**Product**
- A three-axis take-out robot. It stands on the fixed platen of an injection moulding press of 1,400 to 2,000 t, reaches in from above, takes the part and sets it down beside the press.

**Who needs it**
- Moulding plants that lift large, hot parts by hand or wait for them to drop. They buy the robot ready to bolt on and service it themselves.

**Targets**
- Load: 50 kg of gripper and part, centred up to 110 mm off the tool face. The tool turns 90 degrees.
- Travel: 3,000 mm sideways, 1,600 mm along the mould opening, 1,800 mm vertically.
- Reach: 2,100 mm ahead of the foot's centre line, and 1,250 mm below the platen's top.
- Take-out: 5 s for 1.5 m down and up, two 200 mm strokes and 0.5 s of gripping.
- Guides: five years of 6,000 h, one cycle a minute.

**Room**
- Drawn back, at most 650 mm ahead of the foot's centre line, so that the crane can change moulds.
- At most 2.6 m behind that line, 5 m sideways and 2.8 m above the platen.
- At most 1,700 kg.

**Interfaces**
- Platen: M20 threads in two rows 280 mm apart, six a row at 165 mm.
- Grippers: four M10 on 90 x 70 mm, two 8 mm dowels 90 mm apart.
- 400 V three-phase, 7 kW; air at 0.49 MPa.

**Safety and surroundings**
- Works inside the press guard, in warm air with oil mist. Mains terminals IP54.
- Stop category 1. Nothing may drop when power or air fails.

**Business**
- 40 a year, at a middle price.
- The maker is a machine builder with a welding and machining shop. Its gantry mill takes about 2.5 m in one setting.

The designer's answer:

**What the press asks**

The take-out time sets the speeds. At 2.5 m/s², 1.5 m takes 2 x √(1.5/2.5) = 1.55 s and peaks at 1.94 m/s, within the lift's 2.04 m/s. Two such strokes, two 200 mm moves at 5 m/s² (0.4 s each) and 0.5 s of gripping make 4.4 s.

I estimate the moving masses, with the load, at 626 kg on the traverse, 445 kg on the crosswise axis and 105 kg on the last stage of the arm. The worst static case is the carriage at the free end of the traverse with the arm far out.

**A beam that leaves the crane's way**

The usual layout fixes a crosswise beam over the mould and runs the arm along it. To reach 2,100 mm, that beam would stand about 2.1 m out all the time, against the 650 mm allowed. So the whole beam slides over the carriage and carries the arm at its tip. Drawn back, the robot stands out about 570 mm. The price is a tail that sweeps 2.25 m behind the foot's centre line.

**An arm that fits under the roof**

A single-stage arm needs rail above its upper guide block for the whole stroke. With that block's top 1,297 mm above the platen, 1,800 mm of stroke puts the arm's top at 3.1 m, over the limit. Two stages of 1,590 mm stay at 2.46 m.

The lift drives the first stage by a rack. An open T10 belt runs over two idlers in that stage, clamped to the head and to the second stage, which therefore travels twice as far. This saves a second motor on the moving arm.

The stages are 6063-T6 extrusions, 80 x 150 mm with walls of 12 and 9 mm. In steel each would weigh 38 kg more. The second stage counts twice at the rack, so the drive would carry 3 x 38 x 9.81 = 1,120 N more and work at 94 % of its rating.

**Stiffness at the free end**

The traverse beam is a box of 300 x 170 x 12.5 mm, 4,410 mm long. At full travel 6.1 kN stands 1.64 m beyond the pedestal's top plate and bends it by FL³/3EI = 0.8 mm. Twist matters more, because the arm hangs far to one side: an I-section of the same outline and wall has about 1/240 of the box's torsional stiffness.

The crosswise beam is 180 x 260 x 10 mm. Arm and load, 159 kg at 2.2 m from the front blocks, bend it by 0.3 mm.

The moving mass and the beam tip the foot with about 20 kN m. Over 727 mm to the far pair of M20 anchors, that is 14 kN a screw. The arm's overhang to the side adds to the one farther from the arm.

**Three drives from one kit**

A ball screw loses on the traverse. A 40 mm screw of 40 mm lead, 3.4 m long, whirls at about 460 rpm, and 2 m/s needs 3,000. A hardened rack has no such limit. Each axis has a servo motor, a planetary reducer and a 26-tooth pinion of module 2.5 on a slotted plate; two jack screws set the mesh.

- Traverse: 626 kg x 3.5 m/s² = 2,190 N before friction. The 2 kW motor through 7:1 gives 6.4 x 7 x 0.95/0.0325 = 1,310 N rated and 3,880 N peak.
- Crosswise: 445 x 5 = 2,230 N, from the same drive.
- Lift: weight asks (54 + 2 x 105) x 9.81 = 2,590 N. The 3 kW motor through 15:1 gives 3,950 N rated. Accelerating at 2.5 m/s² brings the need to 3,180 N, against 7,900 N peak.

The lift's spring-applied brake holds 15 N m. The weight asks 2,590 x 0.0325/15 = 5.6 N m.

**Guides and what lies under them**

Six size 35 blocks carry the carriage, four carry the crosswise beam, and ten of size 25 carry the two stages. Milling whole beam faces would waste time, so narrow strips are welded on and milled after stress relief, with a ledge that sets rail or rack straight. The traverse's strips come in two lengths, one for each setting of the gantry mill.

**A wrist that turns on air**

The tool needs only two positions, so a cylinder of 100 mm bore works two racks on a 30-tooth shaft. It pulls 0.49 x 7,363 = 3,608 N on a radius of 45 mm: 162 N m. If the arm accelerated at 4 m/s², the load at 110 mm would ask 50 x 13.8 x 0.226 = 156 N m, and the tool plate with its cheeks about 2 more, which leaves only about 3 %. So the controller holds the lift to 2.5 m/s² with such a load, emergency stops included. Two adjustable shock absorbers are the end stops.

**When something fails**

Shock absorbers end the travels. The traverse brings ½ x 626 x 2.04² = 1,300 J to units of 1,800 J, and the crosswise beam 930 J to units of 1,200 J. A motor still pushing at its peak adds 3,880 x 0.05 = 190 J to the latter. That leaves 80 J for its rotor, whose share must be worked out; if it is more, 1,800 J units must go there, with a longer striker to hold them and room for their stroke of 75 mm. If the belt parts, the second stage falls onto an absorber on the first: 105 x 9.81 x 0.985 = 1,015 J, against 1,200.

At the top of the lift a polyurethane buffer would take 0.44 m/s at the rack, not a driven runaway at full speed. That brings ½ x (54 x 1.02² + 105 x 2.04²) + (7,900 - 2,590) x 0.05 = 510 J, besides the rotor's share, so a 1,200 J absorber stands there too. It stands out 40 mm further than the buffer would and makes the stop bar 35 mm longer, which costs the tool 2 x 75 = 150 mm at the bottom. Guide blocks, belt clamp and wrist leave room for its stroke of 50 mm, by which the second stage then rises past the first. For this the arm's foot is 42 mm thick: with 18 mm the wrist's housing would strike the lower idler's guard after 31 mm, and now it has 31 + 24 = 55 mm.

People also work below the raised arm, so two 12 mm pins of quenched and tempered 34CrNiMo6 come with the robot, 200 mm long under a knob of 25 x 20 mm turned in one piece with them. Only their holes are in the model yet. They go in above the beam's flange, through the head plate and the first stage into the second, and lock both stages to the head. The knob stops each pin at the head plate and serves to pull it out; a plain pin would end flush there and could slide on into the hollow second stage. By calculation even one alone holds the 2,590 N that the weight asks: 2,590 x 0.046 = 119 N m bends it with 700 MPa, against a yield of 900 in bar thick enough for the knob. 42CrMo4, with 750, would leave only 7 % in hand on estimated masses. No switch senses the pins, so the lift must stay switched off until they are out; one that blocks it has yet to be added.

The wrist's valve stays where it was without power, and gripper and ejectors stay on. Check valves hold the pressure if the air fails.

**How 40 a year are made**

Castings would need patterns for a few dozen pieces. Pedestal, beams and mast are therefore cut and welded from S235. The carriage is plate ground to 24 mm, so that the guide blocks seat flat. Covers, trays and boxes are laser-cut, bent DC01. One extrusion serves both stages: 40 x 2 x 1.59 = 127 m a year justifies a die. The wrist's housing, covers and tool plate are milled 6061; its shaft and racks are 42CrMo4. Guides, the racks of the three drives, gearboxes, motors, valves, absorbers and chains are bought.

**Cables, oil and hoses**

Four cable chains bridge the sliding axes. The wide ones bend at 130 mm, nearly eleven diameters of the thickest cable (12 mm). Hoses run down inside the second stage. A pump oils the guides and a felt on each pinion.

**Building and servicing it**

The pedestal is anchored first, then the traverse beam with its rails and rack. The crosswise beam is screwed to the carriage on the bench, with its blocks against datum pins. The arm is also built on the bench; its belt clamps are closed in plain view before the head plate goes on. Two 16 mm pins set the arm plumb, and four M12 screws hold it. The lift drive, wrist, mast and cables follow; the other two drives are fitted before the arm. Draw screws retighten the belt, with 8 mm left.

**Check against the brief**

- Load 50 kg at 110 mm: met with the lift held to 2.5 m/s². The wrist then has to hold 50 x 12.3 x 0.226 + 2 = 141 N m, which leaves 13 % in hand at full air pressure. Friction leaves 146 N m while it turns, so the controller turns it only when the arm isn't accelerating up or down. An emergency stop at peak torque on the way down could push it off its end stop for a moment, so that stop keeps to 2.5 m/s² too. The cabinet must keep drive and brake powered for its 2.04/2.5 = 0.8 s, even if the mains fail; to be tested with the cabinet.
- Tool turn of 90 degrees: met, with 71 mm of the cylinder's 75 mm stroke.
- Travel: met, with 3,340, 1,810 and 1,850 mm for 3,000, 1,600 and 1,800.
- Reach: met, with 2,367 mm ahead at the tool face and 1,272 mm below the platen's top at the wrist's pivot, for 2,100 and 1,250.
- Take-out: 4.4 s of 5 by calculation; to be tested, as the lift's motor runs at up to 4,300 rpm, above its rated 3,000.
- Drawn back 570 mm of 650, behind 2.25 m of 2.6, height 2.46 m of 2.8: met.
- Length: met, about 4.5 m of 5 with the cable chain's bow at full travel.
- Mass: met, at 1,529 kg of 1,700.
- Guide life: not shown yet. The controller draws the beam back to 900 mm out or less before each traverse. I estimate 27,000 km for that; 6 m a cycle and 360,000 cycles make 2,160 km a year, so it is about 12 years. If every traverse ran at full reach with full load, it would be 2,700 km, just over one year. The block loads behind this, and those of the crosswise beam and the arm, must be worked out for the five years.
- Platen, gripper and air interfaces: met, with 2 x 6 holes at 280 x 165 mm, M10 on 90 x 70 mm, dowels 90 mm apart and 0.49 MPa.
- Power: the three motors are rated at 7 kW in all, on 400 V; the draw with losses must be worked out. The control cabinet with their servo drives stands apart and is not part of this design, so the supply is to be tested with it.
- Stop category 1: depends on the cabinet too; to be tested, also whether the guard's door keeps people out for the lift's 0.8 s.
- Holding without power or air: provided for; to be tested.
- IP54, warm air, oil mist: not shown. The service box's lid gasket is EPDM, which oil swells; it must be nitrile foam. Connectors and hole plugs need a stated sealing class, and the buyer must name the air's temperature for the motors.
- Price: not costed.

Other weak spots: the wrist has end switches but no encoder. Striker blocks and fall catch are reamed with their stage, so they are replaced as pairs. Racks and belt lie open and rely on the press guard.

design.py (build123d, millimetres) builds the pieces and their assembly, and ends with product, the parts list, where each made piece names the folder of its shop programs. Its other words: bodies: what moves as one, the first standing still; joins: how the copies of a body hold; joints: a tree, each at 0 in the pose drawn; stops: copies that meet at the end of a range; couples: gears, screws, belts and cables; cables: drawn only; order: each copy with the way it comes from, and how far; show: about six seconds of the product at work; stands: false if it is held, hung or bolted down; mounted: what a wall, door or bench holds; slings: cloth or cord fast to two bodies; part_of: the larger machine; yearly: how many are made in a year; spec: the ratings, loads, sizes and flows of such a product; drives: what moves each axis; tools: tool points with their payload; unit: two parts of one bought reducer or screw; tolerances: datums, sizes and fits that matter, by piece. Part 1 of 5:

FILE: design.py
import math
from collections import defaultdict
from functools import cache
from typing import NamedTuple

from build123d import *


# Take-out robot for injection moulding presses. The traverse runs along -y, the crosswise beam along -x, the arm along -z.
# Its racks and belt lie open: it works inside the press's guard, whose door is in the stop circuit

X, Y, Z = Vector(1, 0, 0), Vector(0, 1, 0), Vector(0, 0, 1)
LOW, HIGH = (Align.CENTER, Align.CENTER, Align.MIN), (Align.CENTER, Align.CENTER, Align.MAX)
SIDES = (-1, 1)


def frame(origin, z=Z, x=None):
    return Plane(origin, x_dir=x, z_dir=z).location


def spot(at, x=0, y=0, z=0):
    """Where a point of the frame at lies in the robot."""
    return (at * Pos(x, y, z)).position


def way(at, x=0, y=0, z=0):
    return spot(at, x, y, z) - at.position


def row(middle, pitch, count):
    return [middle + pitch * (k - (count - 1) / 2) for k in range(count)]


def grid(across, along, z=0, x=0, y=0):
    return [(x + i * across / 2, y + j * along / 2, z) for i in SIDES for j in SIDES]


# ---------------------------------------------------------------- Screws

# Every screw goes in with medium thread locker
PITCH = {3: 0.5, 4: 0.7, 5: 0.8, 6: 1, 8: 1.25, 10: 1.5, 12: 1.75, 20: 2.5}
CLEAR = {3: 3.4, 4: 4.5, 5: 5.5, 6: 6.6, 8: 9, 10: 11, 12: 13.5, 20: 22}
CORE = {3: 2.5, 4: 3.3, 5: 4.2, 6: 5, 8: 6.8, 10: 8.5, 12: 10.2, 20: 17.5}
FINE = 1.5  # the pitch of the shock absorbers' threads
COUNTERBORE = {3: 6.5, 4: 8, 5: 9.5, 6: 11, 8: 15, 10: 18, 12: 20}
CAP_HEAD = {3: 5.5, 4: 7, 5: 8.5, 6: 10, 8: 13, 10: 16, 12: 18, 20: 30}
BUTTON_HEAD = {3: 5.7, 4: 7.6, 5: 9.5, 6: 10.5}
SOCKET = {3: 2.5, 4: 3, 5: 4, 6: 5, 8: 6, 10: 8, 12: 10, 20: 17}
SMALL_SOCKET = {3: 2, 4: 2.5, 5: 3, 6: 4, 8: 5, 10: 6}
FLAT_HEAD = 2.24
CAP, BUTTON, FLAT, SET = "Cap screw", "Button screw", "Countersunk screw", "Set screw"
STANDARD = {CAP: "ISO4762", BUTTON: "ISO7380", FLAT: "ISO10642", SET: "ISO4026"}


class Screws:
    """A pattern of like screws: the points where their heads bear, and the way out of the work, both in the frame on."""

    seats = defaultdict(list)

    def __init__(self, kind, d, length, points, out=Z, on=Location()):
        self.kind, self.d, self.length, self.out = kind, d, length, way(on, *out)
        self.places = [on * frame(point, out) for point in points]
        seats = Screws.seats[kind, d, length]
        self.copies = [f"{kind} M{d}x{length}-{len(seats) + k + 1}" for k in range(len(points))]
        seats += self.places

    def on(self, at, down=0):
        """The seats as the piece that stands at that place sees them."""
        return [at.inverse() * place * Pos(0, 0, -down) for place in self.places]


class Pins(Screws):
    """A pattern of like parallel pins, pressed into reamed holes; the points are their outer ends."""

    seats = defaultdict(list)

    def __init__(self, d, length, points, out=Z, on=Location()):
        self.d, self.length, self.out = d, length, way(on, *out)
        self.places = [on * frame(point, out) for point in points]
        seats = Pins.seats[d, length]
        self.copies = [f"Pin {d}x{length}-{len(seats) + k + 1}" for k in range(len(points))]
        seats += self.places


PIN_D, STOUT_PIN_D, PIN_L = 8, 16, 40
CLINCH = {4: (5.4, 7.9, 2), 5: (6.4, 8.7, 2), 6: (8.7, 11, 4)}  # hole, body and height


class ClinchNuts:
    """Self-clinching nuts for screws in thin sheet, whose far face lies grip under the heads"""

    seats = defaultdict(list)

    def __init__(self, screws, grip):
        self.d, self.out = screws.d, -screws.out
        self.places = [place * frame((0, 0, -grip), -Z) for place in screws.places]
        seats = ClinchNuts.seats[self.d]
        self.copies = [f"Clinch nut M{self.d}-{len(seats) + k + 1}" for k in range(len(self.places))]
        seats += self.places


# ---------------------------------------------------------------- Bought guides, racks and drives


class Guide(NamedTuple):
    """A profile rail and its ball block."""

    width: float
    height: float
    waist: float
    pitch: float
    screw: int
    sink: float
    top: float
    gap: float
    block_w: float
    body_w: float
    flange: float
    block_l: float
    steel_l: float
    holes_along: float
    holes_across: float
    thread: int
    deep: float


GUIDE_35 = Guide(34, 29, 25, 80, 8, 12, 48, 7.5, 100, 68, 18, 138.2, 105.8, 62, 82, 10, 18)
NARROW_35 = GUIDE_35._replace(block_w=70, body_w=70, holes_along=72, holes_across=50, thread=8, deep=12)
GUIDE_25 = Guide(23, 22, 16.6, 60, 6, 9, 40, 5.5, 48, 48, 10, 84, 58, 35, 35, 6, 8)
SEAT_T, LEDGE_W, LEDGE_H = 5, 6, 3  # strips under rails and racks, milled on their beams, with a ledge that sets each one straight
SEAT_GAP = 5  # between the two lengths of a long seat
GROUND_T = 24  # the plates that carry guide blocks, ground from 25


def rail_holes(guide, length):
    return row(0, guide.pitch, int((length - 2 * guide.screw) // guide.pitch) + 1)


def rail_screws(guide, length, screw, at):
    return Screws(CAP, guide.screw, screw, [(x, 0, guide.height - guide.sink) for x in rail_holes(guide, length)], on=at)


def block_screws(guide, length, grip, at):
    return Screws(CAP, guide.thread, length, grid(guide.holes_along, guide.holes_across, guide.top + grip), on=at)


# A drive's frame: z along the motor, z = 0 on the rack's seat, the rack on the -y side.
MODULE, PINION_TEETH, BACKLASH = 2.5, 26, 0.15
PINION_R, TOOTH_PITCH = MODULE * PINION_TEETH / 2, MODULE * math.pi
RACK_SIZE, RACK_HOLE, RACK_HOLE_PITCH, RACK_SINK = 24, 9, 125, 7
RACK_PINS = 2
RACK_HOLE_Y = MODULE - RACK_SIZE + RACK_HOLE
PINION_FROM, PINION_FACE, PINION_TO, PINION_HUB = 2, 24, 58, 54
SHAFT_D, KEY_W, KEY_H, KEY_L, KEY_Z, KEY_SUNK = 32, 10, 8, 50, 31, 5
MOUNT_Z, ADJUSTER_T, ADJUSTER_L, ADJUSTER_W = GUIDE_35.top + GROUND_T, 15, 180, 136
ADJUSTER_SLOTS, ADJUSTER_PLAY = [(x, y) for x in (-77, 77) for y in (-36, 0, 36)], 3
REDUCER_Z = MOUNT_Z + ADJUSTER_T
REDUCER_W, REDUCER_L, REDUCER_PILOT, REDUCER_BOSS, REDUCER_HOLES, MOUNT_BORE = 115, 105, 90, 20, 92, 96
SECOND_GEAR_L = 25  # what a second stage adds to a reducer, for ratios over 10
MOTOR_W, MOTOR_FLANGE, MOTOR_L, MOTOR_SPIGOT, MOTOR_SHAFT, MOTOR_HOLES = 130, 12, 105, 110, 22, 145 / math.sqrt(2)
BRAKE_L, ENCODER_L, ENCODER_D = 55, 35, 100
WASHER_T, LEAD_IN = 1.6, 0.8
JACK_L, JACK_W, JACK_H, JACK_GAP = 76, 16, 20, 4
JACK_Y = ADJUSTER_W / 2 + JACK_GAP + JACK_W / 2
OILER_X, OILER_SIZE, FELT_H = -58, (16, 28, 40), 18  # a felt that oils the pinion, and so the rack


class Drive:
    """A servo motor, a planetary reducer and a pinion on an adjusting plate, with their screws. wall: the plate that carries it; turn: where the motor's plugs stand."""

    def __init__(self, at, ratio, wall, turn=0, brake=False):
        self.at, self.ratio, self.brake = at, ratio, brake
        self.length = REDUCER_L + SECOND_GEAR_L * (ratio > 10)
        self.hub = (6, 15.5, self.length - 17)
        self.plate_at, self.reducer_at = at * Pos(0, 0, MOUNT_Z), at * Pos(0, 0, REDUCER_Z)
        self.motor_at = self.reducer_at * Pos(0, 0, self.length) * Rot(0, 0, turn)
        self.encoder_at = self.motor_at * Pos(0, 0, MOTOR_L + BRAKE_L * brake)
        self.jack_at = at * Pos(0, JACK_Y, MOUNT_Z)
        self.oiler_at = at * frame((OILER_X, 0, MOUNT_Z - wall), -Z, X)
        self.key_at = at * frame((0, SHAFT_D / 2 - KEY_SUNK, KEY_Z), Y, Z)
        self.washers = [at * Pos(x, y, REDUCER_Z) for x, y in ADJUSTER_SLOTS]
        self.plate_screws = Screws(CAP, 8, 35, [(x, y, REDUCER_Z + WASHER_T) for x, y in ADJUSTER_SLOTS], on=at)
        self.reducer_screws = Screws(CAP, 8, 20, grid(REDUCER_HOLES, REDUCER_HOLES, MOUNT_Z + 9), -Z, at)
        self.motor_screws = Screws(CAP, 8, 25, grid(MOTOR_HOLES, MOTOR_HOLES, self.length + MOTOR_FLANGE), on=self.reducer_at)
        self.key_screw = Screws(SET, 6, 8, [(0, SHAFT_D / 2 - KEY_SUNK + KEY_H + 8, KEY_Z + 11)], Y, at)
        self.hub_screw = Screws(CAP, 5, 16, [self.hub], X, self.reducer_at)
        self.jack_mount = Screws(CAP, 6, 35, [(side * 31, 0, JACK_H) for side in SIDES], on=self.jack_at)
        self.jack_screws = Screws(SET, 8, 40, [(side * 19, ADJUSTER_W / 2 + 40, MOUNT_Z + ADJUSTER_T / 2 + 1) for side in SIDES], Y, at)
        self.jack_nuts = [place * Pos(0, 0, JACK_GAP + JACK_W - self.jack_screws.length) for place in self.jack_screws.places]
        self.oiler_screws = Screws(CAP, 4, 50, [(0, side * 8, OILER_SIZE[2]) for side in SIDES], on=self.oiler_at)

    def rack_at(self, teeth_before):
        return self.at * Pos(-teeth_before * TOOTH_PITCH, -PINION_R, 0)


def rack_middle(teeth):
    return round(teeth * TOOTH_PITCH / 2)


def rack_holes(teeth):
    return row(rack_middle(teeth), RACK_HOLE_PITCH, 2 * round(rack_middle(teeth) / RACK_HOLE_PITCH))


def rack_pin_holes(teeth, count):
    return row(rack_middle(teeth), len(rack_holes(teeth)) // 4 * 2 * RACK_HOLE_PITCH, count)


def rack_screws(teeth, screw, at):
    return Screws(CAP, 6, screw, [(x, RACK_HOLE_Y, RACK_SIZE - RACK_SINK) for x in rack_holes(teeth)], on=at)


def rack_pins(teeth, at, count=RACK_PINS):
    """A rack comes with its pin holes undersize; once it is set and screwed down, they are reamed through rack and bed together."""
    return Pins(PIN_D, PIN_L, [(x, RACK_HOLE_Y, RACK_SIZE) for x in rack_pin_holes(teeth, count)], on=at)


class Absorber(NamedTuple):
    """A hydraulic shock absorber, screwed in to its collar; z = 0 under the collar."""

    stroke: int
    joules: int

    @property
    def reach(self):
        return ABSORBER_COLLAR[1] + self.stroke + ABSORBER_HEAD[1]

    @property
    def body(self):
        return self.stroke + 45


ABSORBER_D, ABSORBER_THREAD, ABSORBER_COLLAR, ABSORBER_HEAD, ABSORBER_ROD = 36, 40, (44, 8), (25, 12), 12
# At full speed and load the traverse brings 1300 J and the crosswise beam 930 J; a second stage whose belt has parted brings 1000 J. Each absorber pushes back with 28 kN at most.
LONG, SHORT = Absorber(75, 1800), Absorber(50, 1200)


class Chain(NamedTuple):
    """A cable chain that bows toward +x; first and second are the links in its runs at -y and +y. Both ends are screwed down toward -y."""

    at: Location
    height: float
    width: float
    pitch: float
    radius: float
    first: int
    second: int
    rise: float = 0
    inset: float = 0  # of the outer bars, which then clear screw heads

    def end(self, run, along=0.5):
        """A point on the middle line of the end link of the run -1 or 1, along links from the tip."""
        return (-self.pitch * ((self.first if run < 0 else self.second) - along), run * self.radius + self.rise * (run > 0))

    def screws(self, run, length):
        x, y = self.end(run)
        return Screws(BUTTON, 5, length, [(x, y - self.height / 2 + CHAIN_BAR, side * self.width / 4) for side in SIDES], Y, self.at)


CHAIN_BAR, CHAIN_SIDE, CHAIN_BOSS = 4, 5, 1
WIDE_CHAIN, NARROW_CHAIN = (40, 100, 50, 130), (30, 62, 35, 100)
SENSOR_L, SENSOR_W, SENSOR_H, SENSOR_HOLES = 30, 18, 10, [(-9, -4.5), (-9, 4.5)]
SENSOR_SPOT, TRIP = 8, 4  # the sensing face lies ahead of a switch's middle; a limit switch trips before the absorber is met
FLAG_L, FLAG_W, FLAG_H, FLAG_GAP = 60, 16, 28, 2.5  # the gap is half of a switch's reach
TRIM_T, TRIM_LAP = 1.5, 5  # rubber trim on an edge that cables pass

# ---------------------------------------------------------------- Pedestal

FOOT_W, FOOT_L, FOOT_Y, FOOT_R = 420, 960, -640, 25
PLATE_T, RIB_T = 25, 20
FACING = 5  # milled off foot, top plate and flange after welding
ANCHOR_GAUGE, ANCHOR_PITCH = 280, 165  # the platen's hole pattern
ANCHOR_SCREW_L = 55
PLATEN = ANCHOR_SCREW_L - PLATE_T  # the face that the foot stands on; the anchors reach down to z = 0 in it
PEDESTAL_H = 665
FOOT_TOP, PEDESTAL_TOP = PLATEN + PLATE_T, PLATEN + PEDESTAL_H
POST_W, POST_D, POST_WALL, POST_R, POST_Y = 220, 150, 10, 20, (-245, -960)
POST_H = PEDESTAL_H - 2 * PLATE_T
WEB_L = POST_Y[0] - POST_Y[1] - POST_D
GUSSET_X, GUSSET_L, GUSSET_LEG, GUSSET_KNEE, GUSSET_TIP, GUSSET_R = 85, 890, 75, 182, 84, 60
GUSSET_HOLES, GUSSET_HOLE_D = [(185, 352), (533, 503)], 90
TOP_FROM, TOP_L = -85, 1920
BEAM_BOLT_X, BEAM_BOLT_PITCH = 122, 177

FOOT_AT = Pos(0, FOOT_Y, PLATEN)
POST_AT = [Pos(0, y, FOOT_TOP) for y in POST_Y]
WEB_AT = frame((-RIB_T / 2, sum(POST_Y) / 2, FOOT_TOP), X, Y)
GUSSET_Y = POST_Y[1] - POST_D / 2
GUSSET_AT = [frame((side * GUSSET_X + RIB_T / 2, GUSSET_Y, FOOT_TOP), -X, -Y) for side in SIDES]
TIP_AT = frame((0, GUSSET_Y - GUSSET_L + RIB_T + 10, FOOT_TOP + POST_H - GUSSET_TIP / 2), -Y, X)
TOP_AT = Pos(0, TOP_FROM - TOP_L / 2, PEDESTAL_TOP - PLATE_T)
ANCHORS = Screws(CAP, 20, ANCHOR_SCREW_L, grid(ANCHOR_GAUGE, 3 * ANCHOR_PITCH, PLATE_T), on=FOOT_AT)
BEAM_BOLTS = Screws(CAP, 12, 45, [(side * BEAM_BOLT_X, TOP_FROM - 27 - BEAM_BOLT_PITCH * k, PEDESTAL_TOP - PLATE_T) for side in SIDES for k in range(11) if k != 5], -Z)

# ---------------------------------------------------------------- Traverse beam

# Both beams are hot-finished hollow section to EN 10210, with corners of 1.5 walls; the traverse's size is rolled to order, a year's beams at a time.
BEAM_L, BEAM_W, BEAM_H, BEAM_R = 4410, 300, 170, 19
BEAM_WALL = 12.5
BEAM_PAD_W, BEAM_PAD_AT = 28, [frame((side * BEAM_BOLT_X, TOP_AT.position.Y, PEDESTAL_TOP + SEAT_T), -Z, Y) for side in SIDES]  # milled feet under the beam
BEAM_MID = PEDESTAL_TOP + SEAT_T + BEAM_H / 2
BEAM_TOP = BEAM_MID + BEAM_H / 2
BEAM_AT = Pos(0, 0, BEAM_MID)
END_T, END_H, END_R, END_SLOTS, END_SLOT_W = 3, 176, 8, 184, 7
END_PLATE_AT = [frame((0, 0, BEAM_MID), Y, X), frame((0, -BEAM_L, BEAM_MID), -Y, X)]
END_SCREWS = [Screws(BUTTON, 6, 16, grid(END_SLOTS, BEAM_H - BEAM_WALL, END_T), on=at) for at in END_PLATE_AT]

TRAVERSE_RAIL_L, TRAVERSE_RAIL_Y, TRAVERSE_GAUGE, TRAVERSE_BLOCK_Y = 4290, -2160, 230, (-170, -470, -645)
TRAVERSE_RAIL_Z = BEAM_TOP + SEAT_T
TRAVERSE_RAIL_AT = [frame((side * TRAVERSE_GAUGE / 2, TRAVERSE_RAIL_Y, TRAVERSE_RAIL_Z), Z, side * Y) for side in SIDES]
TRAVERSE_SEAT_L = len(rail_holes(GUIDE_35, TRAVERSE_RAIL_L)) * GUIDE_35.pitch / 2  # in two lengths, one for each holding on the gantry mill
TRAVERSE_SEAT_AT = [at * Pos(x, 0, -SEAT_T) for at in TRAVERSE_RAIL_AT for x in row(0, TRAVERSE_SEAT_L, 2)]
TRAVERSE_RAIL_SCREWS = [rail_screws(GUIDE_35, TRAVERSE_RAIL_L, 35, at) for at in TRAVERSE_RAIL_AT]
TRAVERSE_BLOCK_AT = [frame((side * TRAVERSE_GAUGE / 2, y, TRAVERSE_RAIL_Z), Z, Y) for side in SIDES for y in TRAVERSE_BLOCK_Y]
TRAVERSE = Drive(frame((18, -118, TRAVERSE_RAIL_Z), Z, Y), ratio=7, wall=GROUND_T, turn=-90)  # upright behind the crosswise beam
TRAVERSE_TEETH = 456
TRAVERSE_RACK_AT = TRAVERSE.rack_at(TRAVERSE_TEETH - 13)
RACK_SEAT_L = len(rack_holes(TRAVERSE_TEETH)) * RACK_HOLE_PITCH / 2
RACK_SEAT_AT = [TRAVERSE_RACK_AT * frame((x, MODULE - RACK_SIZE / 2, -SEAT_T), Z, -X) for x in row(rack_middle(TRAVERSE_TEETH), RACK_SEAT_L, 2)]
TRAVERSE_RACK_SCREWS, TRAVERSE_RACK_PINS = rack_screws(TRAVERSE_TEETH, 35, TRAVERSE_RACK_AT), rack_pins(TRAVERSE_TEETH, TRAVERSE_RACK_AT)

TRAVERSE_RANGE = (-10, 3380)  # the working stroke of 3340, and overtravel to the absorbers; all else is clear for their whole stroke
KEEL_X, KEEL_W, KEEL_H, KEEL_Y = -41, 46, 48, (-400, -855)
END_STOP_SIZE, END_STOP_RIB, HOME_STOP_SIZE, STOP_GRIP = (72, 54, 52), (18, 12), (44, 80, 40), 27
END_STOP_AT = Pos(KEEL_X, KEEL_Y[1] - LONG.reach - TRAVERSE_RANGE[1] - END_STOP_SIZE[1] / 2, BEAM_TOP)
HOME_STOP_AT = Pos(KEEL_X, KEEL_Y[0] + LONG.reach - TRAVERSE_RANGE[0] + HOME_STOP_SIZE[1] / 2, BEAM_TOP)
END_STOP_SCREWS = Screws(CAP, 12, 40, [(side * 19, END_STOP_RIB[1] / 2, STOP_GRIP) for side in SIDES], on=END_STOP_AT)
HOME_STOP_SCREWS = Screws(CAP, 12, 40, [(0, side * 20, STOP_GRIP) for side in SIDES], on=HOME_STOP_AT)

TRAY_L, TRAY_W, TRAY_H, TRAY_T, TRAY_X, TRAY_Z, TRAY_Y = 1030, 110, 20, 2, 218, 642, (-2300, -3365)
TRAY_AT = [frame((TRAY_X, y, TRAY_Z), Z, -Y) for y in TRAY_Y]
HANGER_T, HANGER_W, HANGER_R, HANGER_ALONG, HANGER_RISE, HANGER_REACH = 6, 30, 10, (60, 930), 170, 117
HANGER_AT = [Pos(BEAM_W / 2, y - along, TRAY_Z) for y in TRAY_Y for along in HANGER_ALONG]
HANGER_SCREWS = [Screws(FLAT, 8, 16, [(HANGER_T, 0, z) for z in (100, 150)], X, at) for at in HANGER_AT]
TRAVERSE_CHAIN = Chain(frame((TRAY_X, -2635, TRAY_Z + TRAY_T + 150), -X, -Y), *WIDE_CHAIN, 6, 36, rise=46, inset=3)
TRAY_CHAIN_SCREWS = TRAVERSE_CHAIN.screws(-1, 12)
TRAY_SCREWS = [Screws(BUTTON, 5, 8, [(TRAY_X - BEAM_W / 2 + side * TRAVERSE_CHAIN.width / 4, 0, TRAY_T) for side in SIDES], on=at) for at in HANGER_AT[1:]]

# The service box: x along the beam, y up, z away from the beam; its plugs stand in the wall at -x. Its ends are welded in all round, and its lid has a gasket (IP54).
SHEET_T = 2
BOX_L, BOX_H, BOX_D, LID_RIM = 610, 400, 205, 22
BOX_AT = frame((BEAM_W / 2, -1705, 663), X, Y)
GASKET_W, GASKET_T, GASKET_SQUEEZE = 10, 5, 1.5
LID_AT = BOX_AT * frame((0, 0, BOX_D + GASKET_T - GASKET_SQUEEZE + SHEET_T), -Z, X)
BOX_WALL_AT = BOX_AT * frame((-BOX_L / 2, 0, 0), -X, Z)
BOX_END_AT = BOX_WALL_AT * Pos(0, 0, SHEET_T - BOX_L)
BOX_BOLTS = Screws(CAP, 8, 16, grid(500, 80, SHEET_T, y=122), on=BOX_AT)
LID_GAP, LID_END_GAP = 0.3, 2.5  # the ends' gap keeps the lid's corner reliefs outside the gasket
LID_SCREWS = [Screws(BUTTON, 4, 8, [(x, side * (BOX_H / 2 + LID_GAP + SHEET_T), BOX_D - 10) for x in (-220, 220)], side * Y, BOX_AT) for side in SIDES]
LID_NUTS = [ClinchNuts(screws, 2 * SHEET_T + LID_GAP) for screws in LID_SCREWS]
SOCKET_AT = [BOX_WALL_AT * Pos(x, y, 0) for x, y in ((45, -95), (92, -88), (95, -133))]
GLAND_AT = [BOX_WALL_AT * Pos(x, y, 0) for y in row(-18, 30, 2) for x in row(93, 30, 4)]
SPARE_AT, SPARE_D = [BOX_WALL_AT * Pos(x, y, 0) for x, y in ((72, -165), (110, -168))], 20
SOCKET_D, GLAND_D, GLAND_BORE = 28, 20, 12
REGULATOR_AT = BOX_WALL_AT * Pos(160, -112, 0)  # its inlet faces the lid's side, away from the plugs
G_HALF, G_HALF_PITCH = 20.955, 1.814
REGULATOR_SCREWS = Screws(BUTTON, 4, 8, [(0, side * 12, -SHEET_T) for side in SIDES], -Z, REGULATOR_AT)
TERMINALS_AT = BOX_AT * Pos(-60, -60, SHEET_T)
TERMINALS_L, TERMINALS_H, TERMINALS = 260, 48, 42
TERMINAL_SCREWS = Screws(BUTTON, 4, 8, [(side * (TERMINALS_L / 2 + 12), 0, 1.5) for side in SIDES], on=TERMINALS_AT)
TERMINAL_NUTS = ClinchNuts(TERMINAL_SCREWS, 1.5 + SHEET_T)
# Box, beam and lid have an earth tag each, on bare metal
TAG_T, STUD_D, STUD_L = 1, 5, 10
BOX_EARTH, BEAM_EARTH = [Screws(BUTTON, 5, 8, [(x, y, SHEET_T + TAG_T)], on=BOX_AT) for x, y in ((-230, -130), (-200, 122))]
EARTH_NUT = ClinchNuts(BOX_EARTH, SHEET_T + TAG_T)
STUD_AT = LID_AT * Pos(-230, 130, 0)
EARTH_AT = [*BOX_EARTH.places, *BEAM_EARTH.places, STUD_AT * Pos(0, 0, SHEET_T + TAG_T)]
BOARD_T, STANDOFF_D, STANDOFF_L = 1.6, 4.2, 12
RELAY_BOARD, IO_BOARD, BOARD_MARGIN = (80, 60), (130, 80), 5
RELAY_PLUG = (-22, 0)
IO_PLUGS = {"trunk": (0, -29), "valves": (-42, -29), "lamp": (-56, -10), "wrist": (42, -29), **{k: (x, y) for k, (y, x) in enumerate((y, x) for y in (31, 18) for x in row(0, 22, 5))}}
RELAY_BOARD_AT = BOX_AT * Pos(170, -60, STANDOFF_L)


def board_holes(size, z=0):
    return grid(size[0] - 2 * BOARD_MARGIN, size[1] - 2 * BOARD_MARGIN, z)


RELAY_BOARD_SCREWS = Screws(BUTTON, 3, 6, board_holes(RELAY_BOARD, BOARD_T), on=RELAY_BOARD_AT)

# ---------------------------------------------------------------- Carriage

CARRIAGE_X, CARRIAGE_Y, CARRIAGE_CORNER = (-170, 390), (-740, -15), 45
CARRIAGE_Z = TRAVERSE_RAIL_Z + GUIDE_35.top
DECK = CARRIAGE_Z + GROUND_T
CARRIAGE_AT = Pos(0, 0, CARRIAGE_Z)
TRAVERSE_BLOCK_SCREWS = [block_screws(GUIDE_35, 30, 13, at) for at in TRAVERSE_BLOCK_AT]
# Datum pins bear on the blocks of one rail of each axis, and so set the axes square
TRAVERSE_DATUM = Pins(PIN_D, PIN_L, [((TRAVERSE_GAUGE + GUIDE_35.block_w + PIN_D) / 2, y, DECK - PIN_L) for y in TRAVERSE_BLOCK_Y[::2]], -Z)
KEEL_AT = Pos(KEEL_X, sum(KEEL_Y) / 2, CARRIAGE_Z - KEEL_H / 2)
KEEL_SCREWS = Screws(CAP, 12, 45, [(KEEL_X, y, DECK) for y in row(-640, 70, 3)])
# For the crane: three M20 threads take eye bolts, and an M12 bolt with a sleeve locks the carriage over the centre of mass
EYE_D, EYE_AT = 20, [Pos(x, y, DECK) for x, y in ((-130, -55), (115, -50), (0, -710))]
LOCK_D, LOCK_TRAVEL, CARRIAGE_LOCK_AT = 12, 1150, Pos(15, -640, DECK)
# The leads of traverse motor and pump run under the carriage, out of the crosswise beam's way
DECK_DUCT_L, DECK_DUCT_W, DECK_DUCT_H = 670, 50, 22
DECK_DUCT_AT = frame((335, -395, CARRIAGE_Z), -Z, Y)
DUCT_LIP = 18
DECK_DUCT_SCREWS = Screws(BUTTON, 4, 8, grid(DECK_DUCT_L - 60, DECK_DUCT_W + DUCT_LIP + 4, SHEET_T), on=DECK_DUCT_AT)
ANCHOR_L, ANCHOR_W, ANCHOR_H, ANCHOR_T, ANCHOR_CHEEK = 190, 116, 36, 3, 80
ANCHOR_AT = frame((TRAY_X, CARRIAGE_Y[0] + 30, DECK), Z, -Y)
ANCHOR_SCREWS = Screws(BUTTON, 6, 12, [(15, side * 15, ANCHOR_T) for side in SIDES], on=ANCHOR_AT)
ANCHOR_CHAIN_SCREWS = TRAVERSE_CHAIN.screws(1, 10)
ANCHOR_NUTS = ClinchNuts(ANCHOR_CHAIN_SCREWS, CHAIN_BAR + ANCHOR_T)
PUMP_AT, PUMP_L, PUMP_W, PUMP_H = Pos(250, -115, DECK), 150, 100, 215
PUMP_SCREWS = Screws(CAP, 6, 20, [(side * (PUMP_L / 2 + 10), 0, 4) for side in SIDES], on=PUMP_AT)

MAST_X, MAST_W, MAST_D, MAST_WALL, MAST_R, MAST_LEAN = 245, 70, 80, 4, 8, 35
MAST_Y, MAST_KNEES, MAST_FOOT_T, MAST_FOOT_W, MAST_FOOT_L = -660, (1065, 1285), 15, 86, 170
MAST_SLOT, MAST_SLOT_Z = (44, 120, 10), 70
CROSS_H = 260
CROSS_TOP = DECK + NARROW_35.top + SEAT_T + CROSS_H
HOOD_X, HOOD_Y, HOOD_H, HOOD_SLOPES, BASE_T = (35, 480), (-555, -255), 142, ((36, 44), (52, 48)), 4
BASE_Z = CROSS_TOP + 2 * WIDE_CHAIN[3] - BASE_T
MAST_LOWER_L = (MAST_KNEES[0] - DECK - MAST_FOOT_T) / math.cos(math.radians(MAST_LEAN))
MAST_UPPER_L = (BASE_Z - MAST_KNEES[1]) / math.cos(math.radians(MAST_LEAN))
MAST_LOWER_AT = Pos(MAST_X, MAST_Y, MAST_KNEES[0]) * Rot(MAST_LEAN, 0, 0) * Pos(0, 0, -MAST_LOWER_L)
MAST_MIDDLE_AT = Pos(MAST_X, MAST_Y, MAST_KNEES[0])
MAST_SLOT_AT = MAST_MIDDLE_AT * frame((-MAST_W / 2, 0, MAST_SLOT_Z), X, Y)
MAST_UPPER_AT = Pos(MAST_X, MAST_Y, MAST_KNEES[1]) * Rot(-MAST_LEAN, 0, 0)
MAST_FOOT_AT = Pos(MAST_X, round(MAST_LOWER_AT.position.Y) + 15, DECK)
MAST_HEAD = spot(MAST_UPPER_AT, z=MAST_UPPER_L)
MAST_SCREWS = Screws(CAP, 8, 25, [(side * 28, y, MAST_FOOT_T) for side in SIDES for y in (47, 73)], on=MAST_FOOT_AT)
OUTLETS, OUTLET_PITCH, METER_W, METER_H = (8, 6), 12.5, 22, 18
METER_AT = [frame((MAST_X + 8, MAST_Y - MAST_D / 2, z), -Y, X) for z in (1217, 1107)]
METER_SCREWS = [Screws(CAP, 4, 22, [(0, side * (n - 2) * OUTLET_PITCH / 2, METER_H) for side in SIDES], on=at) for n, at in zip(OUTLETS, METER_AT)]

# The valve box on the mast.
HOOD_L, HOOD_W, BASE_RIM = HOOD_X[1] - HOOD_X[0], HOOD_Y[1] - HOOD_Y[0], 34
BASE_AT = Pos(sum(HOOD_X) / 2, sum(HOOD_Y) / 2, BASE_Z)
HOOD_END_AT = [BASE_AT * frame((0, y, 0), -Y, X) for y in (SHEET_T - HOOD_W / 2, HOOD_W / 2)]
HOOD_SCREWS = [Screws(BUTTON, 6, 12, [(side * HOOD_L / 2, -20, 22)], side * X, BASE_AT) for side in SIDES]
HOOD_EARS, HOOD_EAR_W = (-150, 150), 30  # of the base; the hood's ends rest on them
HOOD_NUTS = [ClinchNuts(screws, SHEET_T + BASE_T) for screws in HOOD_SCREWS]
LAMP_AT, LAMP_STUD, LAMP_D, LAMP_BALL, LAMP_L, LAMP_LENS = BASE_AT * frame((-HOOD_L / 2, 40, 58), -X, Y), 16, 50, 30, 150, 42
LAMP_HEAD_AT = frame(spot(LAMP_AT, z=LAMP_BALL), (-6, -7, -4))
VALVES_AT, VALVE_COUNT, VALVE_PITCH = BASE_AT * Pos(-136, -70, BASE_T), 4, 23
VALVES_L = VALVE_PITCH * VALVE_COUNT + 36
VALVE_SCREWS = Screws(CAP, 4, 30, grid(VALVES_L - 14, 40, 26), on=VALVES_AT)
EJECTOR_AT = [BASE_AT * Pos(x, -75, BASE_T) for x in (95, 145)]
EJECTOR_SCREWS = [Screws(CAP, 4, 10, [(0, side * 52, 5) for side in SIDES], on=at) for at in EJECTOR_AT]
IO_BOARD_AT = BASE_AT * Pos(-100, 85, STANDOFF_L)
IO_BOARD_SCREWS = Screws(BUTTON, 3, 6, board_holes(IO_BOARD, BOARD_T), on=IO_BOARD_AT)
STANDOFF_AT = [at * Pos(x, y, -STANDOFF_L) for at, size in ((RELAY_BOARD_AT, RELAY_BOARD), (IO_BOARD_AT, IO_BOARD)) for x, y, _ in board_holes(size)]

# ---------------------------------------------------------------- Crosswise beam

CROSS_Y, CROSS_FRONT, CROSS_L, CROSS_W, CROSS_R = -305, -615, 2400, 180, 15
CROSS_WALL = 10
CROSS_RAIL_Z = DECK + NARROW_35.top
CROSS_BOTTOM = CROSS_RAIL_Z + SEAT_T
CROSS_AT = Pos(CROSS_FRONT, CROSS_Y, CROSS_BOTTOM + CROSS_H / 2)
HAND_HOLE, HAND_HOLE_AT = 90, frame((CROSS_FRONT + 80, CROSS_Y + CROSS_W / 2, 1113), Y)  # in the far wall, to reach the belt's end clamp
TAIL_T = 5
TAIL_AT = CROSS_AT * frame((CROSS_L, 0, 0), X, Y)
CROSS_RAIL_L, CROSS_SEAT_L, CROSS_GAUGE, CROSS_BLOCK_X = 2460, 2388, 120, (-88, 300)  # the rails stand out at the tail to allow for the absorber's stroke
CROSS_RAIL_AT = [frame((CROSS_FRONT + 14 + CROSS_RAIL_L / 2, CROSS_Y + side * CROSS_GAUGE / 2, CROSS_RAIL_Z), -Z, X) for side in SIDES]
CROSS_SEAT_AT = [frame((at.position.X - NARROW_35.pitch / 2, at.position.Y, CROSS_BOTTOM), -Z, side * X) for at, side in zip(CROSS_RAIL_AT, SIDES)]
CROSS_RAIL_SCREWS = [Screws(CAP, NARROW_35.screw, 35, [(x, 0, SEAT_T + NARROW_35.height - NARROW_35.sink) for x in rail_holes(NARROW_35, CROSS_SEAT_L)], on=at) for at in CROSS_SEAT_AT]
CROSS_BLOCK_AT = [frame((x, CROSS_Y + side * CROSS_GAUGE / 2, CROSS_RAIL_Z), -Z, X) for side in SIDES for x in CROSS_BLOCK_X]
CROSS_BLOCK_SCREWS = [block_screws(NARROW_35, 25, 14, at) for at in CROSS_BLOCK_AT]
CROSS_DATUM = Pins(PIN_D, PIN_L, [(x, CROSS_Y - (CROSS_GAUGE + NARROW_35.block_w + PIN_D) / 2, CARRIAGE_Z + PIN_L) for x in CROSS_BLOCK_X])
CROSSWISE = Drive(frame((100, CROSS_Y - CROSS_W / 2 - SEAT_T, 1070), -Y, X), ratio=7, wall=RIB_T)
CROSS_TEETH = 256
CROSS_RACK_AT = CROSSWISE.rack_at(64)
CROSS_RACK_SEAT_AT = CROSS_RACK_AT * frame((rack_middle(CROSS_TEETH), MODULE - RACK_SIZE / 2, -SEAT_T), Z, -X)
CROSS_RACK_SCREWS, CROSS_RACK_PINS = rack_screws(CROSS_TEETH, 35, CROSS_RACK_AT), rack_pins(CROSS_TEETH, CROSS_RACK_AT)

UPRIGHT_L, UPRIGHT_X, UPRIGHT_TOP, SHOE_W = 215, 92, 1166, 90
UPRIGHT_Y = CROSSWISE.plate_at.position.Y + RIB_T
SHOE_AT = Pos(UPRIGHT_X, UPRIGHT_Y - SHOE_W / 2, DECK)
UPRIGHT_AT = frame((UPRIGHT_X, UPRIGHT_Y, DECK + RIB_T), -Y, X)
UPRIGHT_SCREWS = Screws(FLAT, 8, 35, [(x, (SHOE_W - RIB_T) / 2 - 1, 0) for x in row(0, 55, 4)], -Z, SHOE_AT)
SHOE_SCREWS = Screws(CAP, 10, 40, [(x, -25, RIB_T) for x in row(0, 87, 3)], on=SHOE_AT)

BEAM_LOCK_AT = frame((8, UPRIGHT_Y - RIB_T, 1152), -Y)  # for the crane, an M12 bolt with a sleeve locks the beam where it balances

CROSS_RANGE = (-390, 1430)  # the working stroke of 1810, and overtravel to the absorbers; all else is clear for their whole stroke
STRIKER_X, STRIKER_W, STRIKER_H, STRIKER_AXIS = (-8, 217), 70, 45, 23
STRIKER_AT = Pos(sum(STRIKER_X) / 2, CROSS_Y, DECK)
STRIKER_SCREWS = Screws(CAP, 10, 30, grid(110, 52, -13), -Z, STRIKER_AT)
CROSS_STOP_SIZE = (64, 44, 40)
CROSS_STOP_AT = [frame((x + side * (SHORT.reach + CROSS_STOP_SIZE[0] / 2) + travel, CROSS_Y, CROSS_BOTTOM), -Z, X) for x, side, travel in zip(STRIKER_X, SIDES, CROSS_RANGE)]
CROSS_STOP_SCREWS = [Screws(CAP, 12, 40, [(side * 16, 0, STOP_GRIP) for side in SIDES], on=at) for at in CROSS_STOP_AT]

DUCT_Y, DUCT_X, DUCT_W, DUCT_H, DUCT_SLOPE = -315, (-535, 50), 100, 41, 45
DUCT_AT = Pos(sum(DUCT_X) / 2, DUCT_Y, CROSS_TOP)
DUCT_WINDOW, DUCT_WINDOW_AT = (90, 22, 6), DUCT_AT * frame((-170, DUCT_W / 2, DUCT_H / 2), -Y, X)  # the hoses leave by the far wall
DUCT_SCREWS = Screws(BUTTON, 4, 8, grid(500, DUCT_W + DUCT_LIP + 4, SHEET_T), on=DUCT_AT)
CROSS_CHAIN = Chain(frame((1230, DUCT_Y, CROSS_TOP + 150), -Y, X), *WIDE_CHAIN, 23, 16)
DUCT_CHAIN_SCREWS, BASE_CHAIN_SCREWS = CROSS_CHAIN.screws(-1, 12), CROSS_CHAIN.screws(1, 10)
BASE_NUTS = ClinchNuts(BASE_CHAIN_SCREWS, CHAIN_BAR + BASE_T)

# ---------------------------------------------------------------- Head

FLANGE_W, FLANGE_Z, HEAD_Z, HEAD_FAR = 210, (915, 1315), (895, 1345), 152
FLANGE_AT = frame((CROSS_FRONT, CROSS_Y, FLANGE_Z[0]), -X, -Y)
HEAD_FACE = CROSS_FRONT - RIB_T - GROUND_T
HEAD_AT = frame((HEAD_FACE + GROUND_T, CROSS_Y, HEAD_Z[0]), -X, -Y)
HEAD_BOLTS = [Screws(CAP, 12, 40, [(CROSS_FRONT, CROSS_Y + side * 88, z) for z in (962, 1292)], X) for side in SIDES]
HEAD_PINS = Pins(STOUT_PIN_D, PIN_L, [(CROSS_FRONT - PIN_L, CROSS_Y, z) for z in (930, 1290)], -X)  # set the arm plumb
HEAD_PIN_PLAY = 1  # the upper pin places the head; the lower one clocks it in an upright slot, which takes up the pins' distance
# For work below the raised arm, two loose pins of 12 go through head plate and first stage into the second, between belt and rails.
# A knob of 25 x 20 on each, 200 from its tip, stops it at the head plate.
# The first stage then hangs by the drop below its upper stop, and the second by twice as much
ARM_LOCK_HOLE, ARM_LOCK_L, ARM_LOCK_DROP = 12.5, 200, 5
ARM_LOCK_AT = [frame((HEAD_FACE + GROUND_T, CROSS_Y + side * 23.5, 1335), X) for side in SIDES]

STAGE_W, STAGE_D, STAGE_L, STAGE_R, STAGE_WALLS, CAP_T, ARM_TOP = 80, 150, 1590, 4, (12, 9), 8, PLATEN + 2460
STAGE_PAD, RACK_GROOVE = 2, 1  # the extrusion's pads are milled off to seat the guides, but for ledges; the rack lies in a milled groove, which runs out sideways under the pinion
STAGE_TOP = ARM_TOP - CAP_T
STAGE_BOTTOM = STAGE_TOP - STAGE_L
FIRST_X = HEAD_FACE - GUIDE_25.top - STAGE_W / 2
SECOND_X = FIRST_X - GUIDE_25.top - STAGE_W
FIRST_AT, SECOND_AT = Pos(FIRST_X, CROSS_Y, STAGE_BOTTOM), Pos(SECOND_X, CROSS_Y, STAGE_BOTTOM)
STAGE_NEAR, STAGE_FAR = CROSS_Y - STAGE_D / 2, CROSS_Y + STAGE_D / 2
VERTICAL_STROKE = 935  # of each stage: the working stroke of 1850 at the wrist, and overtravel to the absorbers; all else is clear for their whole stroke
VERTICAL = Drive(frame((FIRST_X + 26, STAGE_NEAR + RACK_GROOVE, 1210), -Y, -Z), ratio=15, wall=RIB_T, turn=90, brake=True)
VERTICAL_TEETH = 158
VERTICAL_PINS = 1  # the groove sets this rack straight; one pin in its middle lets steel and aluminium grow apart
VERTICAL_RACK_AT = VERTICAL.rack_at(148)
VERTICAL_RACK_SCREWS, VERTICAL_RACK_PINS = rack_screws(VERTICAL_TEETH, 25, VERTICAL_RACK_AT), rack_pins(VERTICAL_TEETH, VERTICAL_RACK_AT, VERTICAL_PINS)
GROOVE_X = (spot(VERTICAL_RACK_AT, y=MODULE - RACK_SIZE).X - FIRST_X, STAGE_W / 2)

SIDE_Y = VERTICAL.plate_at.position.Y + RIB_T
HEAD_NEAR = CROSS_Y - SIDE_Y
SIDE_AT = frame((CROSS_FRONT, SIDE_Y, HEAD_Z[0]), -Y, X)
SIDE_FOOT, SIDE_STEP, SIDE_NOSE, SIDE_CROWN, SIDE_SWEEP = (-85, 90), -128, (-195, 193, 410), -125, 150
SIDE_SCREWS = Screws(CAP, 10, 30, [(HEAD_FACE + GROUND_T / 2, SIDE_Y - 9, z) for z in (915, 975, 1035, 1095, 1325)], -Y)

ARM_RAIL_L, ARM_GAUGE, HEAD_BLOCK_Z, STAGE_BLOCK_Z = 1580, 84, (990, 1285), (992, 1105, 1215)  # the lowest stay on their rails while the upper absorber gives way
ARM_RAIL_AT = [frame((x + STAGE_W / 2, CROSS_Y + side * ARM_GAUGE / 2, STAGE_BOTTOM + STAGE_L / 2), X, Z) for x in (FIRST_X, SECOND_X) for side in SIDES]
ARM_RAIL_SCREWS = [rail_screws(GUIDE_25, ARM_RAIL_L, 25, at) for at in ARM_RAIL_AT]
HEAD_BLOCK_AT, STAGE_BLOCK_AT = [[frame((x + STAGE_W / 2, CROSS_Y + side * ARM_GAUGE / 2, z), X, Z) for side in SIDES for z in heights] for x, heights in ((FIRST_X, HEAD_BLOCK_Z), (SECOND_X, STAGE_BLOCK_Z))]
HEAD_BLOCK_SCREWS = [block_screws(GUIDE_25, 18, 11, at) for at in HEAD_BLOCK_AT]
STAGE_BLOCK_SCREWS = [block_screws(GUIDE_25, 18, STAGE_WALLS[0], at) for at in STAGE_BLOCK_AT]
RAIL_LEDGE, BLOCK_LEDGE = (ARM_GAUGE + GUIDE_25.width) / 2, (ARM_GAUGE + GUIDE_25.block_w) / 2  # off the stages' middle, on the near side
RAIL_BED, BLOCK_BED, OUTER_FACE = (-RAIL_LEDGE, RAIL_LEDGE + 2), (-BLOCK_LEDGE, STAGE_D / 2), (-STAGE_D / 2, STAGE_D / 2)
HEAD_DATUM = Pins(PIN_D, PIN_L, [(HEAD_FACE + GROUND_T - PIN_L, CROSS_Y - BLOCK_LEDGE - PIN_D / 2, z) for z in HEAD_BLOCK_Z], -X)

# Behind the stages: a striker block at the top of each comes down on a shock absorber, and one at the first stage's foot comes up against another.
# Their frames: x along the arm, y toward the head, z away from the stage's far wall.
BUMPER_L, BUMPER_REACH, BUMPER_T, BUMPER_X, BUMPER_SCREW_PITCH, BUMPER_PIN_PITCH = 160, (-16, 66), 40, 8, 66, 84
BUMPER_AT = [frame((x + BUMPER_X, STAGE_FAR, z), Y, Z) for x, z in ((FIRST_X, STAGE_TOP - BUMPER_L / 2), (FIRST_X, STAGE_BOTTOM + BUMPER_L / 2), (SECOND_X, STAGE_TOP - BUMPER_L / 2))]
BAR_W, BAR_D, BAR_OFF, BAR_BOLT_OFF = 46, 72, 102, 136  # the stop bar on the head
BAR_FROM, BAR_TO = STAGE_BOTTOM + BUMPER_L + SHORT.reach, STAGE_TOP - BUMPER_L - VERTICAL_STROKE - SHORT.reach
BAR_AT = Pos(HEAD_FACE - BAR_W / 2, CROSS_Y + BAR_OFF, BAR_FROM)
BAR_SCREWS = Screws(CAP, 12, 45, [(HEAD_FACE + GROUND_T, CROSS_Y + BAR_BOLT_OFF, z) for z in row((BAR_FROM + BAR_TO) / 2, 60, 3)], X)
# The fall catch ends the second stage's travel. If the belt parts, the stage falls to the end of its stroke and the catch's absorber takes it there, so that it stays on its rails.
FALL_REACH, FALL_T, FALL_AXIS = (-77, 14), 48, -53
FALL_REBATE_W, FALL_REBATE_H = 12, 3  # where the second stage runs past
FALL_AT = frame((FIRST_X - 10, STAGE_FAR, BAR_TO - BUMPER_L / 2), Y, Z)
BUMPER_SCREWS = [Screws(CAP, 10, t, [(x, 0, t - 11) for x in row(0, BUMPER_SCREW_PITCH, 3)], on=at) for at, t in zip((*BUMPER_AT, FALL_AT), (BUMPER_T, BUMPER_T, BUMPER_T, FALL_T + 2))]
BUMPER_PINS = [Pins(STOUT_PIN_D, PIN_L, [(x, 0, PIN_L - STAGE_WALLS[1]) for x in row(0, BUMPER_PIN_PITCH, 2)], on=at) for at in (*BUMPER_AT, FALL_AT)]
# The oil tubes for the second stage's rails run inside the first stage
OIL_HOLE, OIL_IN_AT = 6.6, frame((FIRST_X + 15, STAGE_FAR, 1920), Y)
OIL_NIPPLE = 17  # off a block's middle
OIL_OUT_AT = [frame((FIRST_X - STAGE_W / 2, CROSS_Y + side * (ARM_GAUGE / 2 + OIL_NIPPLE), 1335), -X) for side in SIDES]

# ---------------------------------------------------------------- Doubling belt

BELT_PITCH, BELT_W, BELT_TIP_R, BELT_LAND_R, BELT_BACK_R, BELT_WRAP = 10, 32, 47.5, 50, 52, 16
IDLER_W, IDLER_RIM, IDLER_RIM_R, AXLE_D, IDLER_BEARING = 40, 3, 52, 20, (20, 42, 12)
CHEEK_W, CHEEK_T, CHEEK_L, CHEEK_OFF, CHEEK_SLOT = 54, 14, 86, 22, (54, 64)
IDLER_SEAT, TENSION_LEFT = IDLER_BEARING[1] - 0.02, 8  # N7; what the draw screws can still take up
IDLER_Z = (STAGE_TOP - CHEEK_SLOT[1], STAGE_BOTTOM - CAP_T - CHEEK_SLOT[1] + TENSION_LEFT)
BELT_C = IDLER_Z[0] - IDLER_Z[1]
IDLER_AT = [frame((FIRST_X, CROSS_Y, z), Y, -Z) for z in IDLER_Z]
WINDOW_W, WINDOW_L = 44, 124
CHEEK_ROOT_Z = (STAGE_TOP, STAGE_BOTTOM - CAP_T)
CHEEK_AT = [frame((FIRST_X, CROSS_Y + side * CHEEK_OFF, z), side * Y, -Z) for z in CHEEK_ROOT_Z for side in SIDES]
CHEEK_SCREWS = [Screws(FLAT, 6, 20, grid(32, 2 * CHEEK_OFF + CHEEK_T, z + CAP_T, FIRST_X, CROSS_Y)) for z in CHEEK_ROOT_Z]
DRAW_SCREWS = [Screws(CAP, 6, 35, [(FIRST_X, CROSS_Y + side * (CHEEK_OFF + CHEEK_T / 2), z - CHEEK_L) for side in SIDES], -Z) for z in CHEEK_ROOT_Z]
GUARD_W, GUARD_H = 108, 120  # clear of the idler at the end of its slot
GUARD_AT = [Pos(FIRST_X, CROSS_Y, CHEEK_ROOT_Z[1] - 1) * Rot(0, 0, turn) for turn in (0, 180)]

GUARD_SCREWS = [Screws(BUTTON, 4, 8, [(FIRST_X + x, CROSS_Y + side * (CHEEK_OFF + CHEEK_T + SHEET_T), CHEEK_ROOT_Z[1] - 32) for x in (-18, 18)], side * Y) for side in SIDES]
CLAMP_L, CLAMP_W, CLAMP_T, CLAMP_GROOVE, CLAMP_GROOVE_L, CLAMP_HOLES = 80, 56, 8, 5.5, 38, (60, 42)
SPACER_T = STAGE_W / 2 + GUIDE_25.top - BELT_BACK_R
# A clamp of twice the length holds both ends of the belt to the head; the short one holds its other run to the second stage.
CLAMP_FRAMES = [frame((FIRST_X, CROSS_Y, IDLER_Z[0] - teeth * BELT_PITCH), side * X, Z) for side, teeth in ((1, 130), (-1, 13))]
CLAMP_GRIPS = (2, 1)
CLAMP_AT = [at * Pos(0, 0, BELT_LAND_R - CLAMP_T) for at in CLAMP_FRAMES]
CLAMP_SPACER_AT = [at * Pos(0, 0, BELT_BACK_R) for at in CLAMP_FRAMES]
# Each clamp is screwed to its own spacer in plain view; the spacers are screwed to head and stage afterward.
CLAMP_SCREWS = [Screws(CAP, 5, 25, [p for x in row(0, CLAMP_L, n) for p in grid(*CLAMP_HOLES, 15, x)], on=at) for n, at in zip(CLAMP_GRIPS, CLAMP_SPACER_AT)]
SPACER_SCREWS = [Screws(CAP, 8, 25, [(x, 0, SPACER_T + STAGE_WALLS[0]) for x in row(0, 30, n + 1)], on=at) for n, at in zip(CLAMP_GRIPS, CLAMP_SPACER_AT)]

TOP_CAP_AT, BOTTOM_CAP_AT, SECOND_CAP_AT = FIRST_AT * Pos(0, 0, STAGE_L), FIRST_AT * Pos(0, 0, -CAP_T), SECOND_AT * Pos(0, 0, STAGE_L)
CAP_W, CAP_HOLES, LIP_REACH, LIP_FAR, BOTTOM_LIP_NEAR = STAGE_W + 2 * STAGE_PAD, (STAGE_W - STAGE_WALLS[0], 128), 36, 113, 37
TOP_CAP_SCREWS, SECOND_CAP_SCREWS = [Screws(FLAT, 6, 20, grid(*CAP_HOLES, CAP_T), on=at) for at in (TOP_CAP_AT, SECOND_CAP_AT)]
BOTTOM_CAP_SCREWS = Screws(FLAT, 6, 20, grid(*CAP_HOLES), -Z, BOTTOM_CAP_AT)
# A cleat inside each end of the first stage ties the cap's near edge to the wall; its four screws show.
CLEAT_SIZE, CLEAT_HOLES = (54, 16, 12), (-21, -9, 9, 21)
CLEAT_AT = [frame((FIRST_X, STAGE_NEAR + STAGE_WALLS[1], z - side * CLEAT_SIZE[1] / 2), Y, -side * X) for z, side in ((STAGE_TOP, 1), (STAGE_BOTTOM, -1))]
CLEAT_SCREWS = [Screws(CAP, 4, 16, [(x, 0, RACK_GROOVE - STAGE_WALLS[1]) for x in CLEAT_HOLES], -Z, at) for at in CLEAT_AT]
CLEAT_CAP_SCREWS = [Screws(FLAT, 6, 20, [(0, CLEAT_SIZE[1] / 2 + CAP_T, CLEAT_SIZE[2] / 2)], Y, at) for at in CLEAT_AT]

# ---------------------------------------------------------------- Cable chains of the arm

ARM_CHAIN_Y, ANGLE_T, COVER_OFF = -146, 3, 45
COVER_X = SECOND_X - STAGE_W / 2 - COVER_OFF
SECOND_CHAIN = Chain(frame((COVER_X + 115, ARM_CHAIN_Y, 1360), -Y, -Z), *NARROW_CHAIN, 20, 15)
FIRST_CHAIN = Chain(frame((COVER_X + 315, ARM_CHAIN_Y, 2090), Y, Z), *NARROW_CHAIN, 3, 21)
ANGLE_L, ANGLE_LEGS = 200, (38, 115)
ANGLE_AT = Pos(COVER_X + 2 * NARROW_CHAIN[3], STAGE_FAR, 1935)
ANGLE_SCREWS = Screws(CAP, 6, 12, [(-20, ANGLE_T, z) for z in row(0, 75, 3)], Y, ANGLE_AT)
ANGLE_CHAIN_SCREWS = [FIRST_CHAIN.screws(-1, 10), SECOND_CHAIN.screws(1, 10)]
ANGLE_NUTS = [ClinchNuts(screws, CHAIN_BAR + ANGLE_T) for screws in ANGLE_CHAIN_SCREWS]
POST_L, POST_LEGS = 220, (50, 100)
CHAIN_POST_AT = Pos(COVER_X + 4 * NARROW_CHAIN[3], CROSS_Y + CROSS_W / 2, 1295)
POST_SCREWS = Screws(CAP, 6, 12, [(-28, ANGLE_T, z) for z in (-95, -65)], Y, CHAIN_POST_AT)
POST_CHAIN_SCREWS = FIRST_CHAIN.screws(1, 10)
POST_NUTS = ClinchNuts(POST_CHAIN_SCREWS, CHAIN_BAR + ANGLE_T)
# The blue cover: x toward the far side, y up, z toward the second stage.
COVER_AT = frame((COVER_X - SHEET_T, STAGE_NEAR, 2278), X, Y)
COVER_OUTLINE = [(0, 0), (0, -110), (110, -110), (150, -150), (150, -280), (275, -280), (275, -100), (150, 0)]
COVER_RIMS = (0, 1, 3, 5, 6, 7)  # a rim on the inner slant would overlap its neighbours in the flat
LOUVRES, LOUVRE_SIZE, LOUVRE_PITCH = 6, (50, 6), 18  # cut as plain slots
COVER_HOLES = [(24, -24), (24, -86), (126, -24), (126, -86)]
COVER_SCREWS = Screws(CAP, 5, 60, [(x, y, 0) for x, y in COVER_HOLES], -Z, COVER_AT)
COVER_CHAIN_SCREWS = SECOND_CHAIN.screws(-1, 8)
COVER_NUTS = ClinchNuts(COVER_CHAIN_SCREWS, CHAIN_BAR + SHEET_T)
HOSE_IN_Z, HOSE_OUT_Z, HOSE_HOLE = 2223, 935, 32

STRIP_L, STRIP_W, STRIP_T = 350, 14, 4  # tells the arm-up switch that the mould is clear
STRIP_AT = frame((SECOND_X + 18, STAGE_NEAR, 1405), -Y, Z)
STRIP_SCREWS = Screws(FLAT, 4, 12, [(x, 0, STRIP_T) for x in row(-10, 150, 3)], on=STRIP_AT)
FEELER_L, FEELER_H, FEELER_T = 72, 24, 35
FEELER_AT = frame((STRIP_AT.position.X - 14, SIDE_Y, 1242), Y, X)
FEELER_SCREWS = Screws(CAP, 5, 30, [(x, 0, -RIB_T) for x in (54, 65)], -Z, FEELER_AT)

# ---------------------------------------------------------------- Wrist: the frame stands on its pivot

WRIST_MODULE, WRIST_TEETH, WRIST_SWING = 3, 30, 90
WRIST_R = WRIST_MODULE * WRIST_TEETH / 2
WRIST_TRAVEL = WRIST_R * math.radians(WRIST_SWING)
CYLINDER_BORE, CYLINDER_STROKE, CYLINDER_W, CYLINDER_L, CYLINDER_HOLES, PORT_D, PORT_END = 100, 75, 113.5, 142, 89, 9.73, 10.5
ROD_D, ROD_HOLE, ROD_FLATS, ROD_NOSE, ROD_THREAD, ROD_SPARE = 25, 29, 22, 20, 20, 2  # the piston stays 2 short of each end
ARM_FOOT_T, ARM_FOOT_W, ROD_X = 42, 116, -28  # so thick that the wrist stays clear of the lower idler's guard while the upper absorber gives way
WRIST_X, WRIST_Z, WRIST_W, WRIST_ROOF, WRIST_CORNER, WRIST_R_EDGE = (-92, 60), (-62, 100), 108, 13, (20, 42), 8
WRIST_AT = Pos(SECOND_X - ROD_X, CROSS_Y, STAGE_BOTTOM - ARM_FOOT_T - CYLINDER_L - WRIST_Z[1])
CYLINDER_AT = WRIST_AT * frame((ROD_X, 0, WRIST_Z[1] + CYLINDER_L), -Z, -X)
ROD_AT = CYLINDER_AT * Pos(0, 0, ROD_SPARE)
ARM_FOOT_AT = SECOND_AT * Pos(0, 0, -ARM_FOOT_T)
ARM_FOOT_SCREWS = [Screws(CAP, 6, 25, [p for p in grid(*CAP_HOLES, ARM_FOOT_T - 11) if side * p[1] > 0], -Z, ARM_FOOT_AT) for side in SIDES]
CYLINDER_SCREWS = Screws(CAP, 8, 160, grid(CYLINDER_HOLES, CYLINDER_HOLES, -6), -Z, CYLINDER_AT)
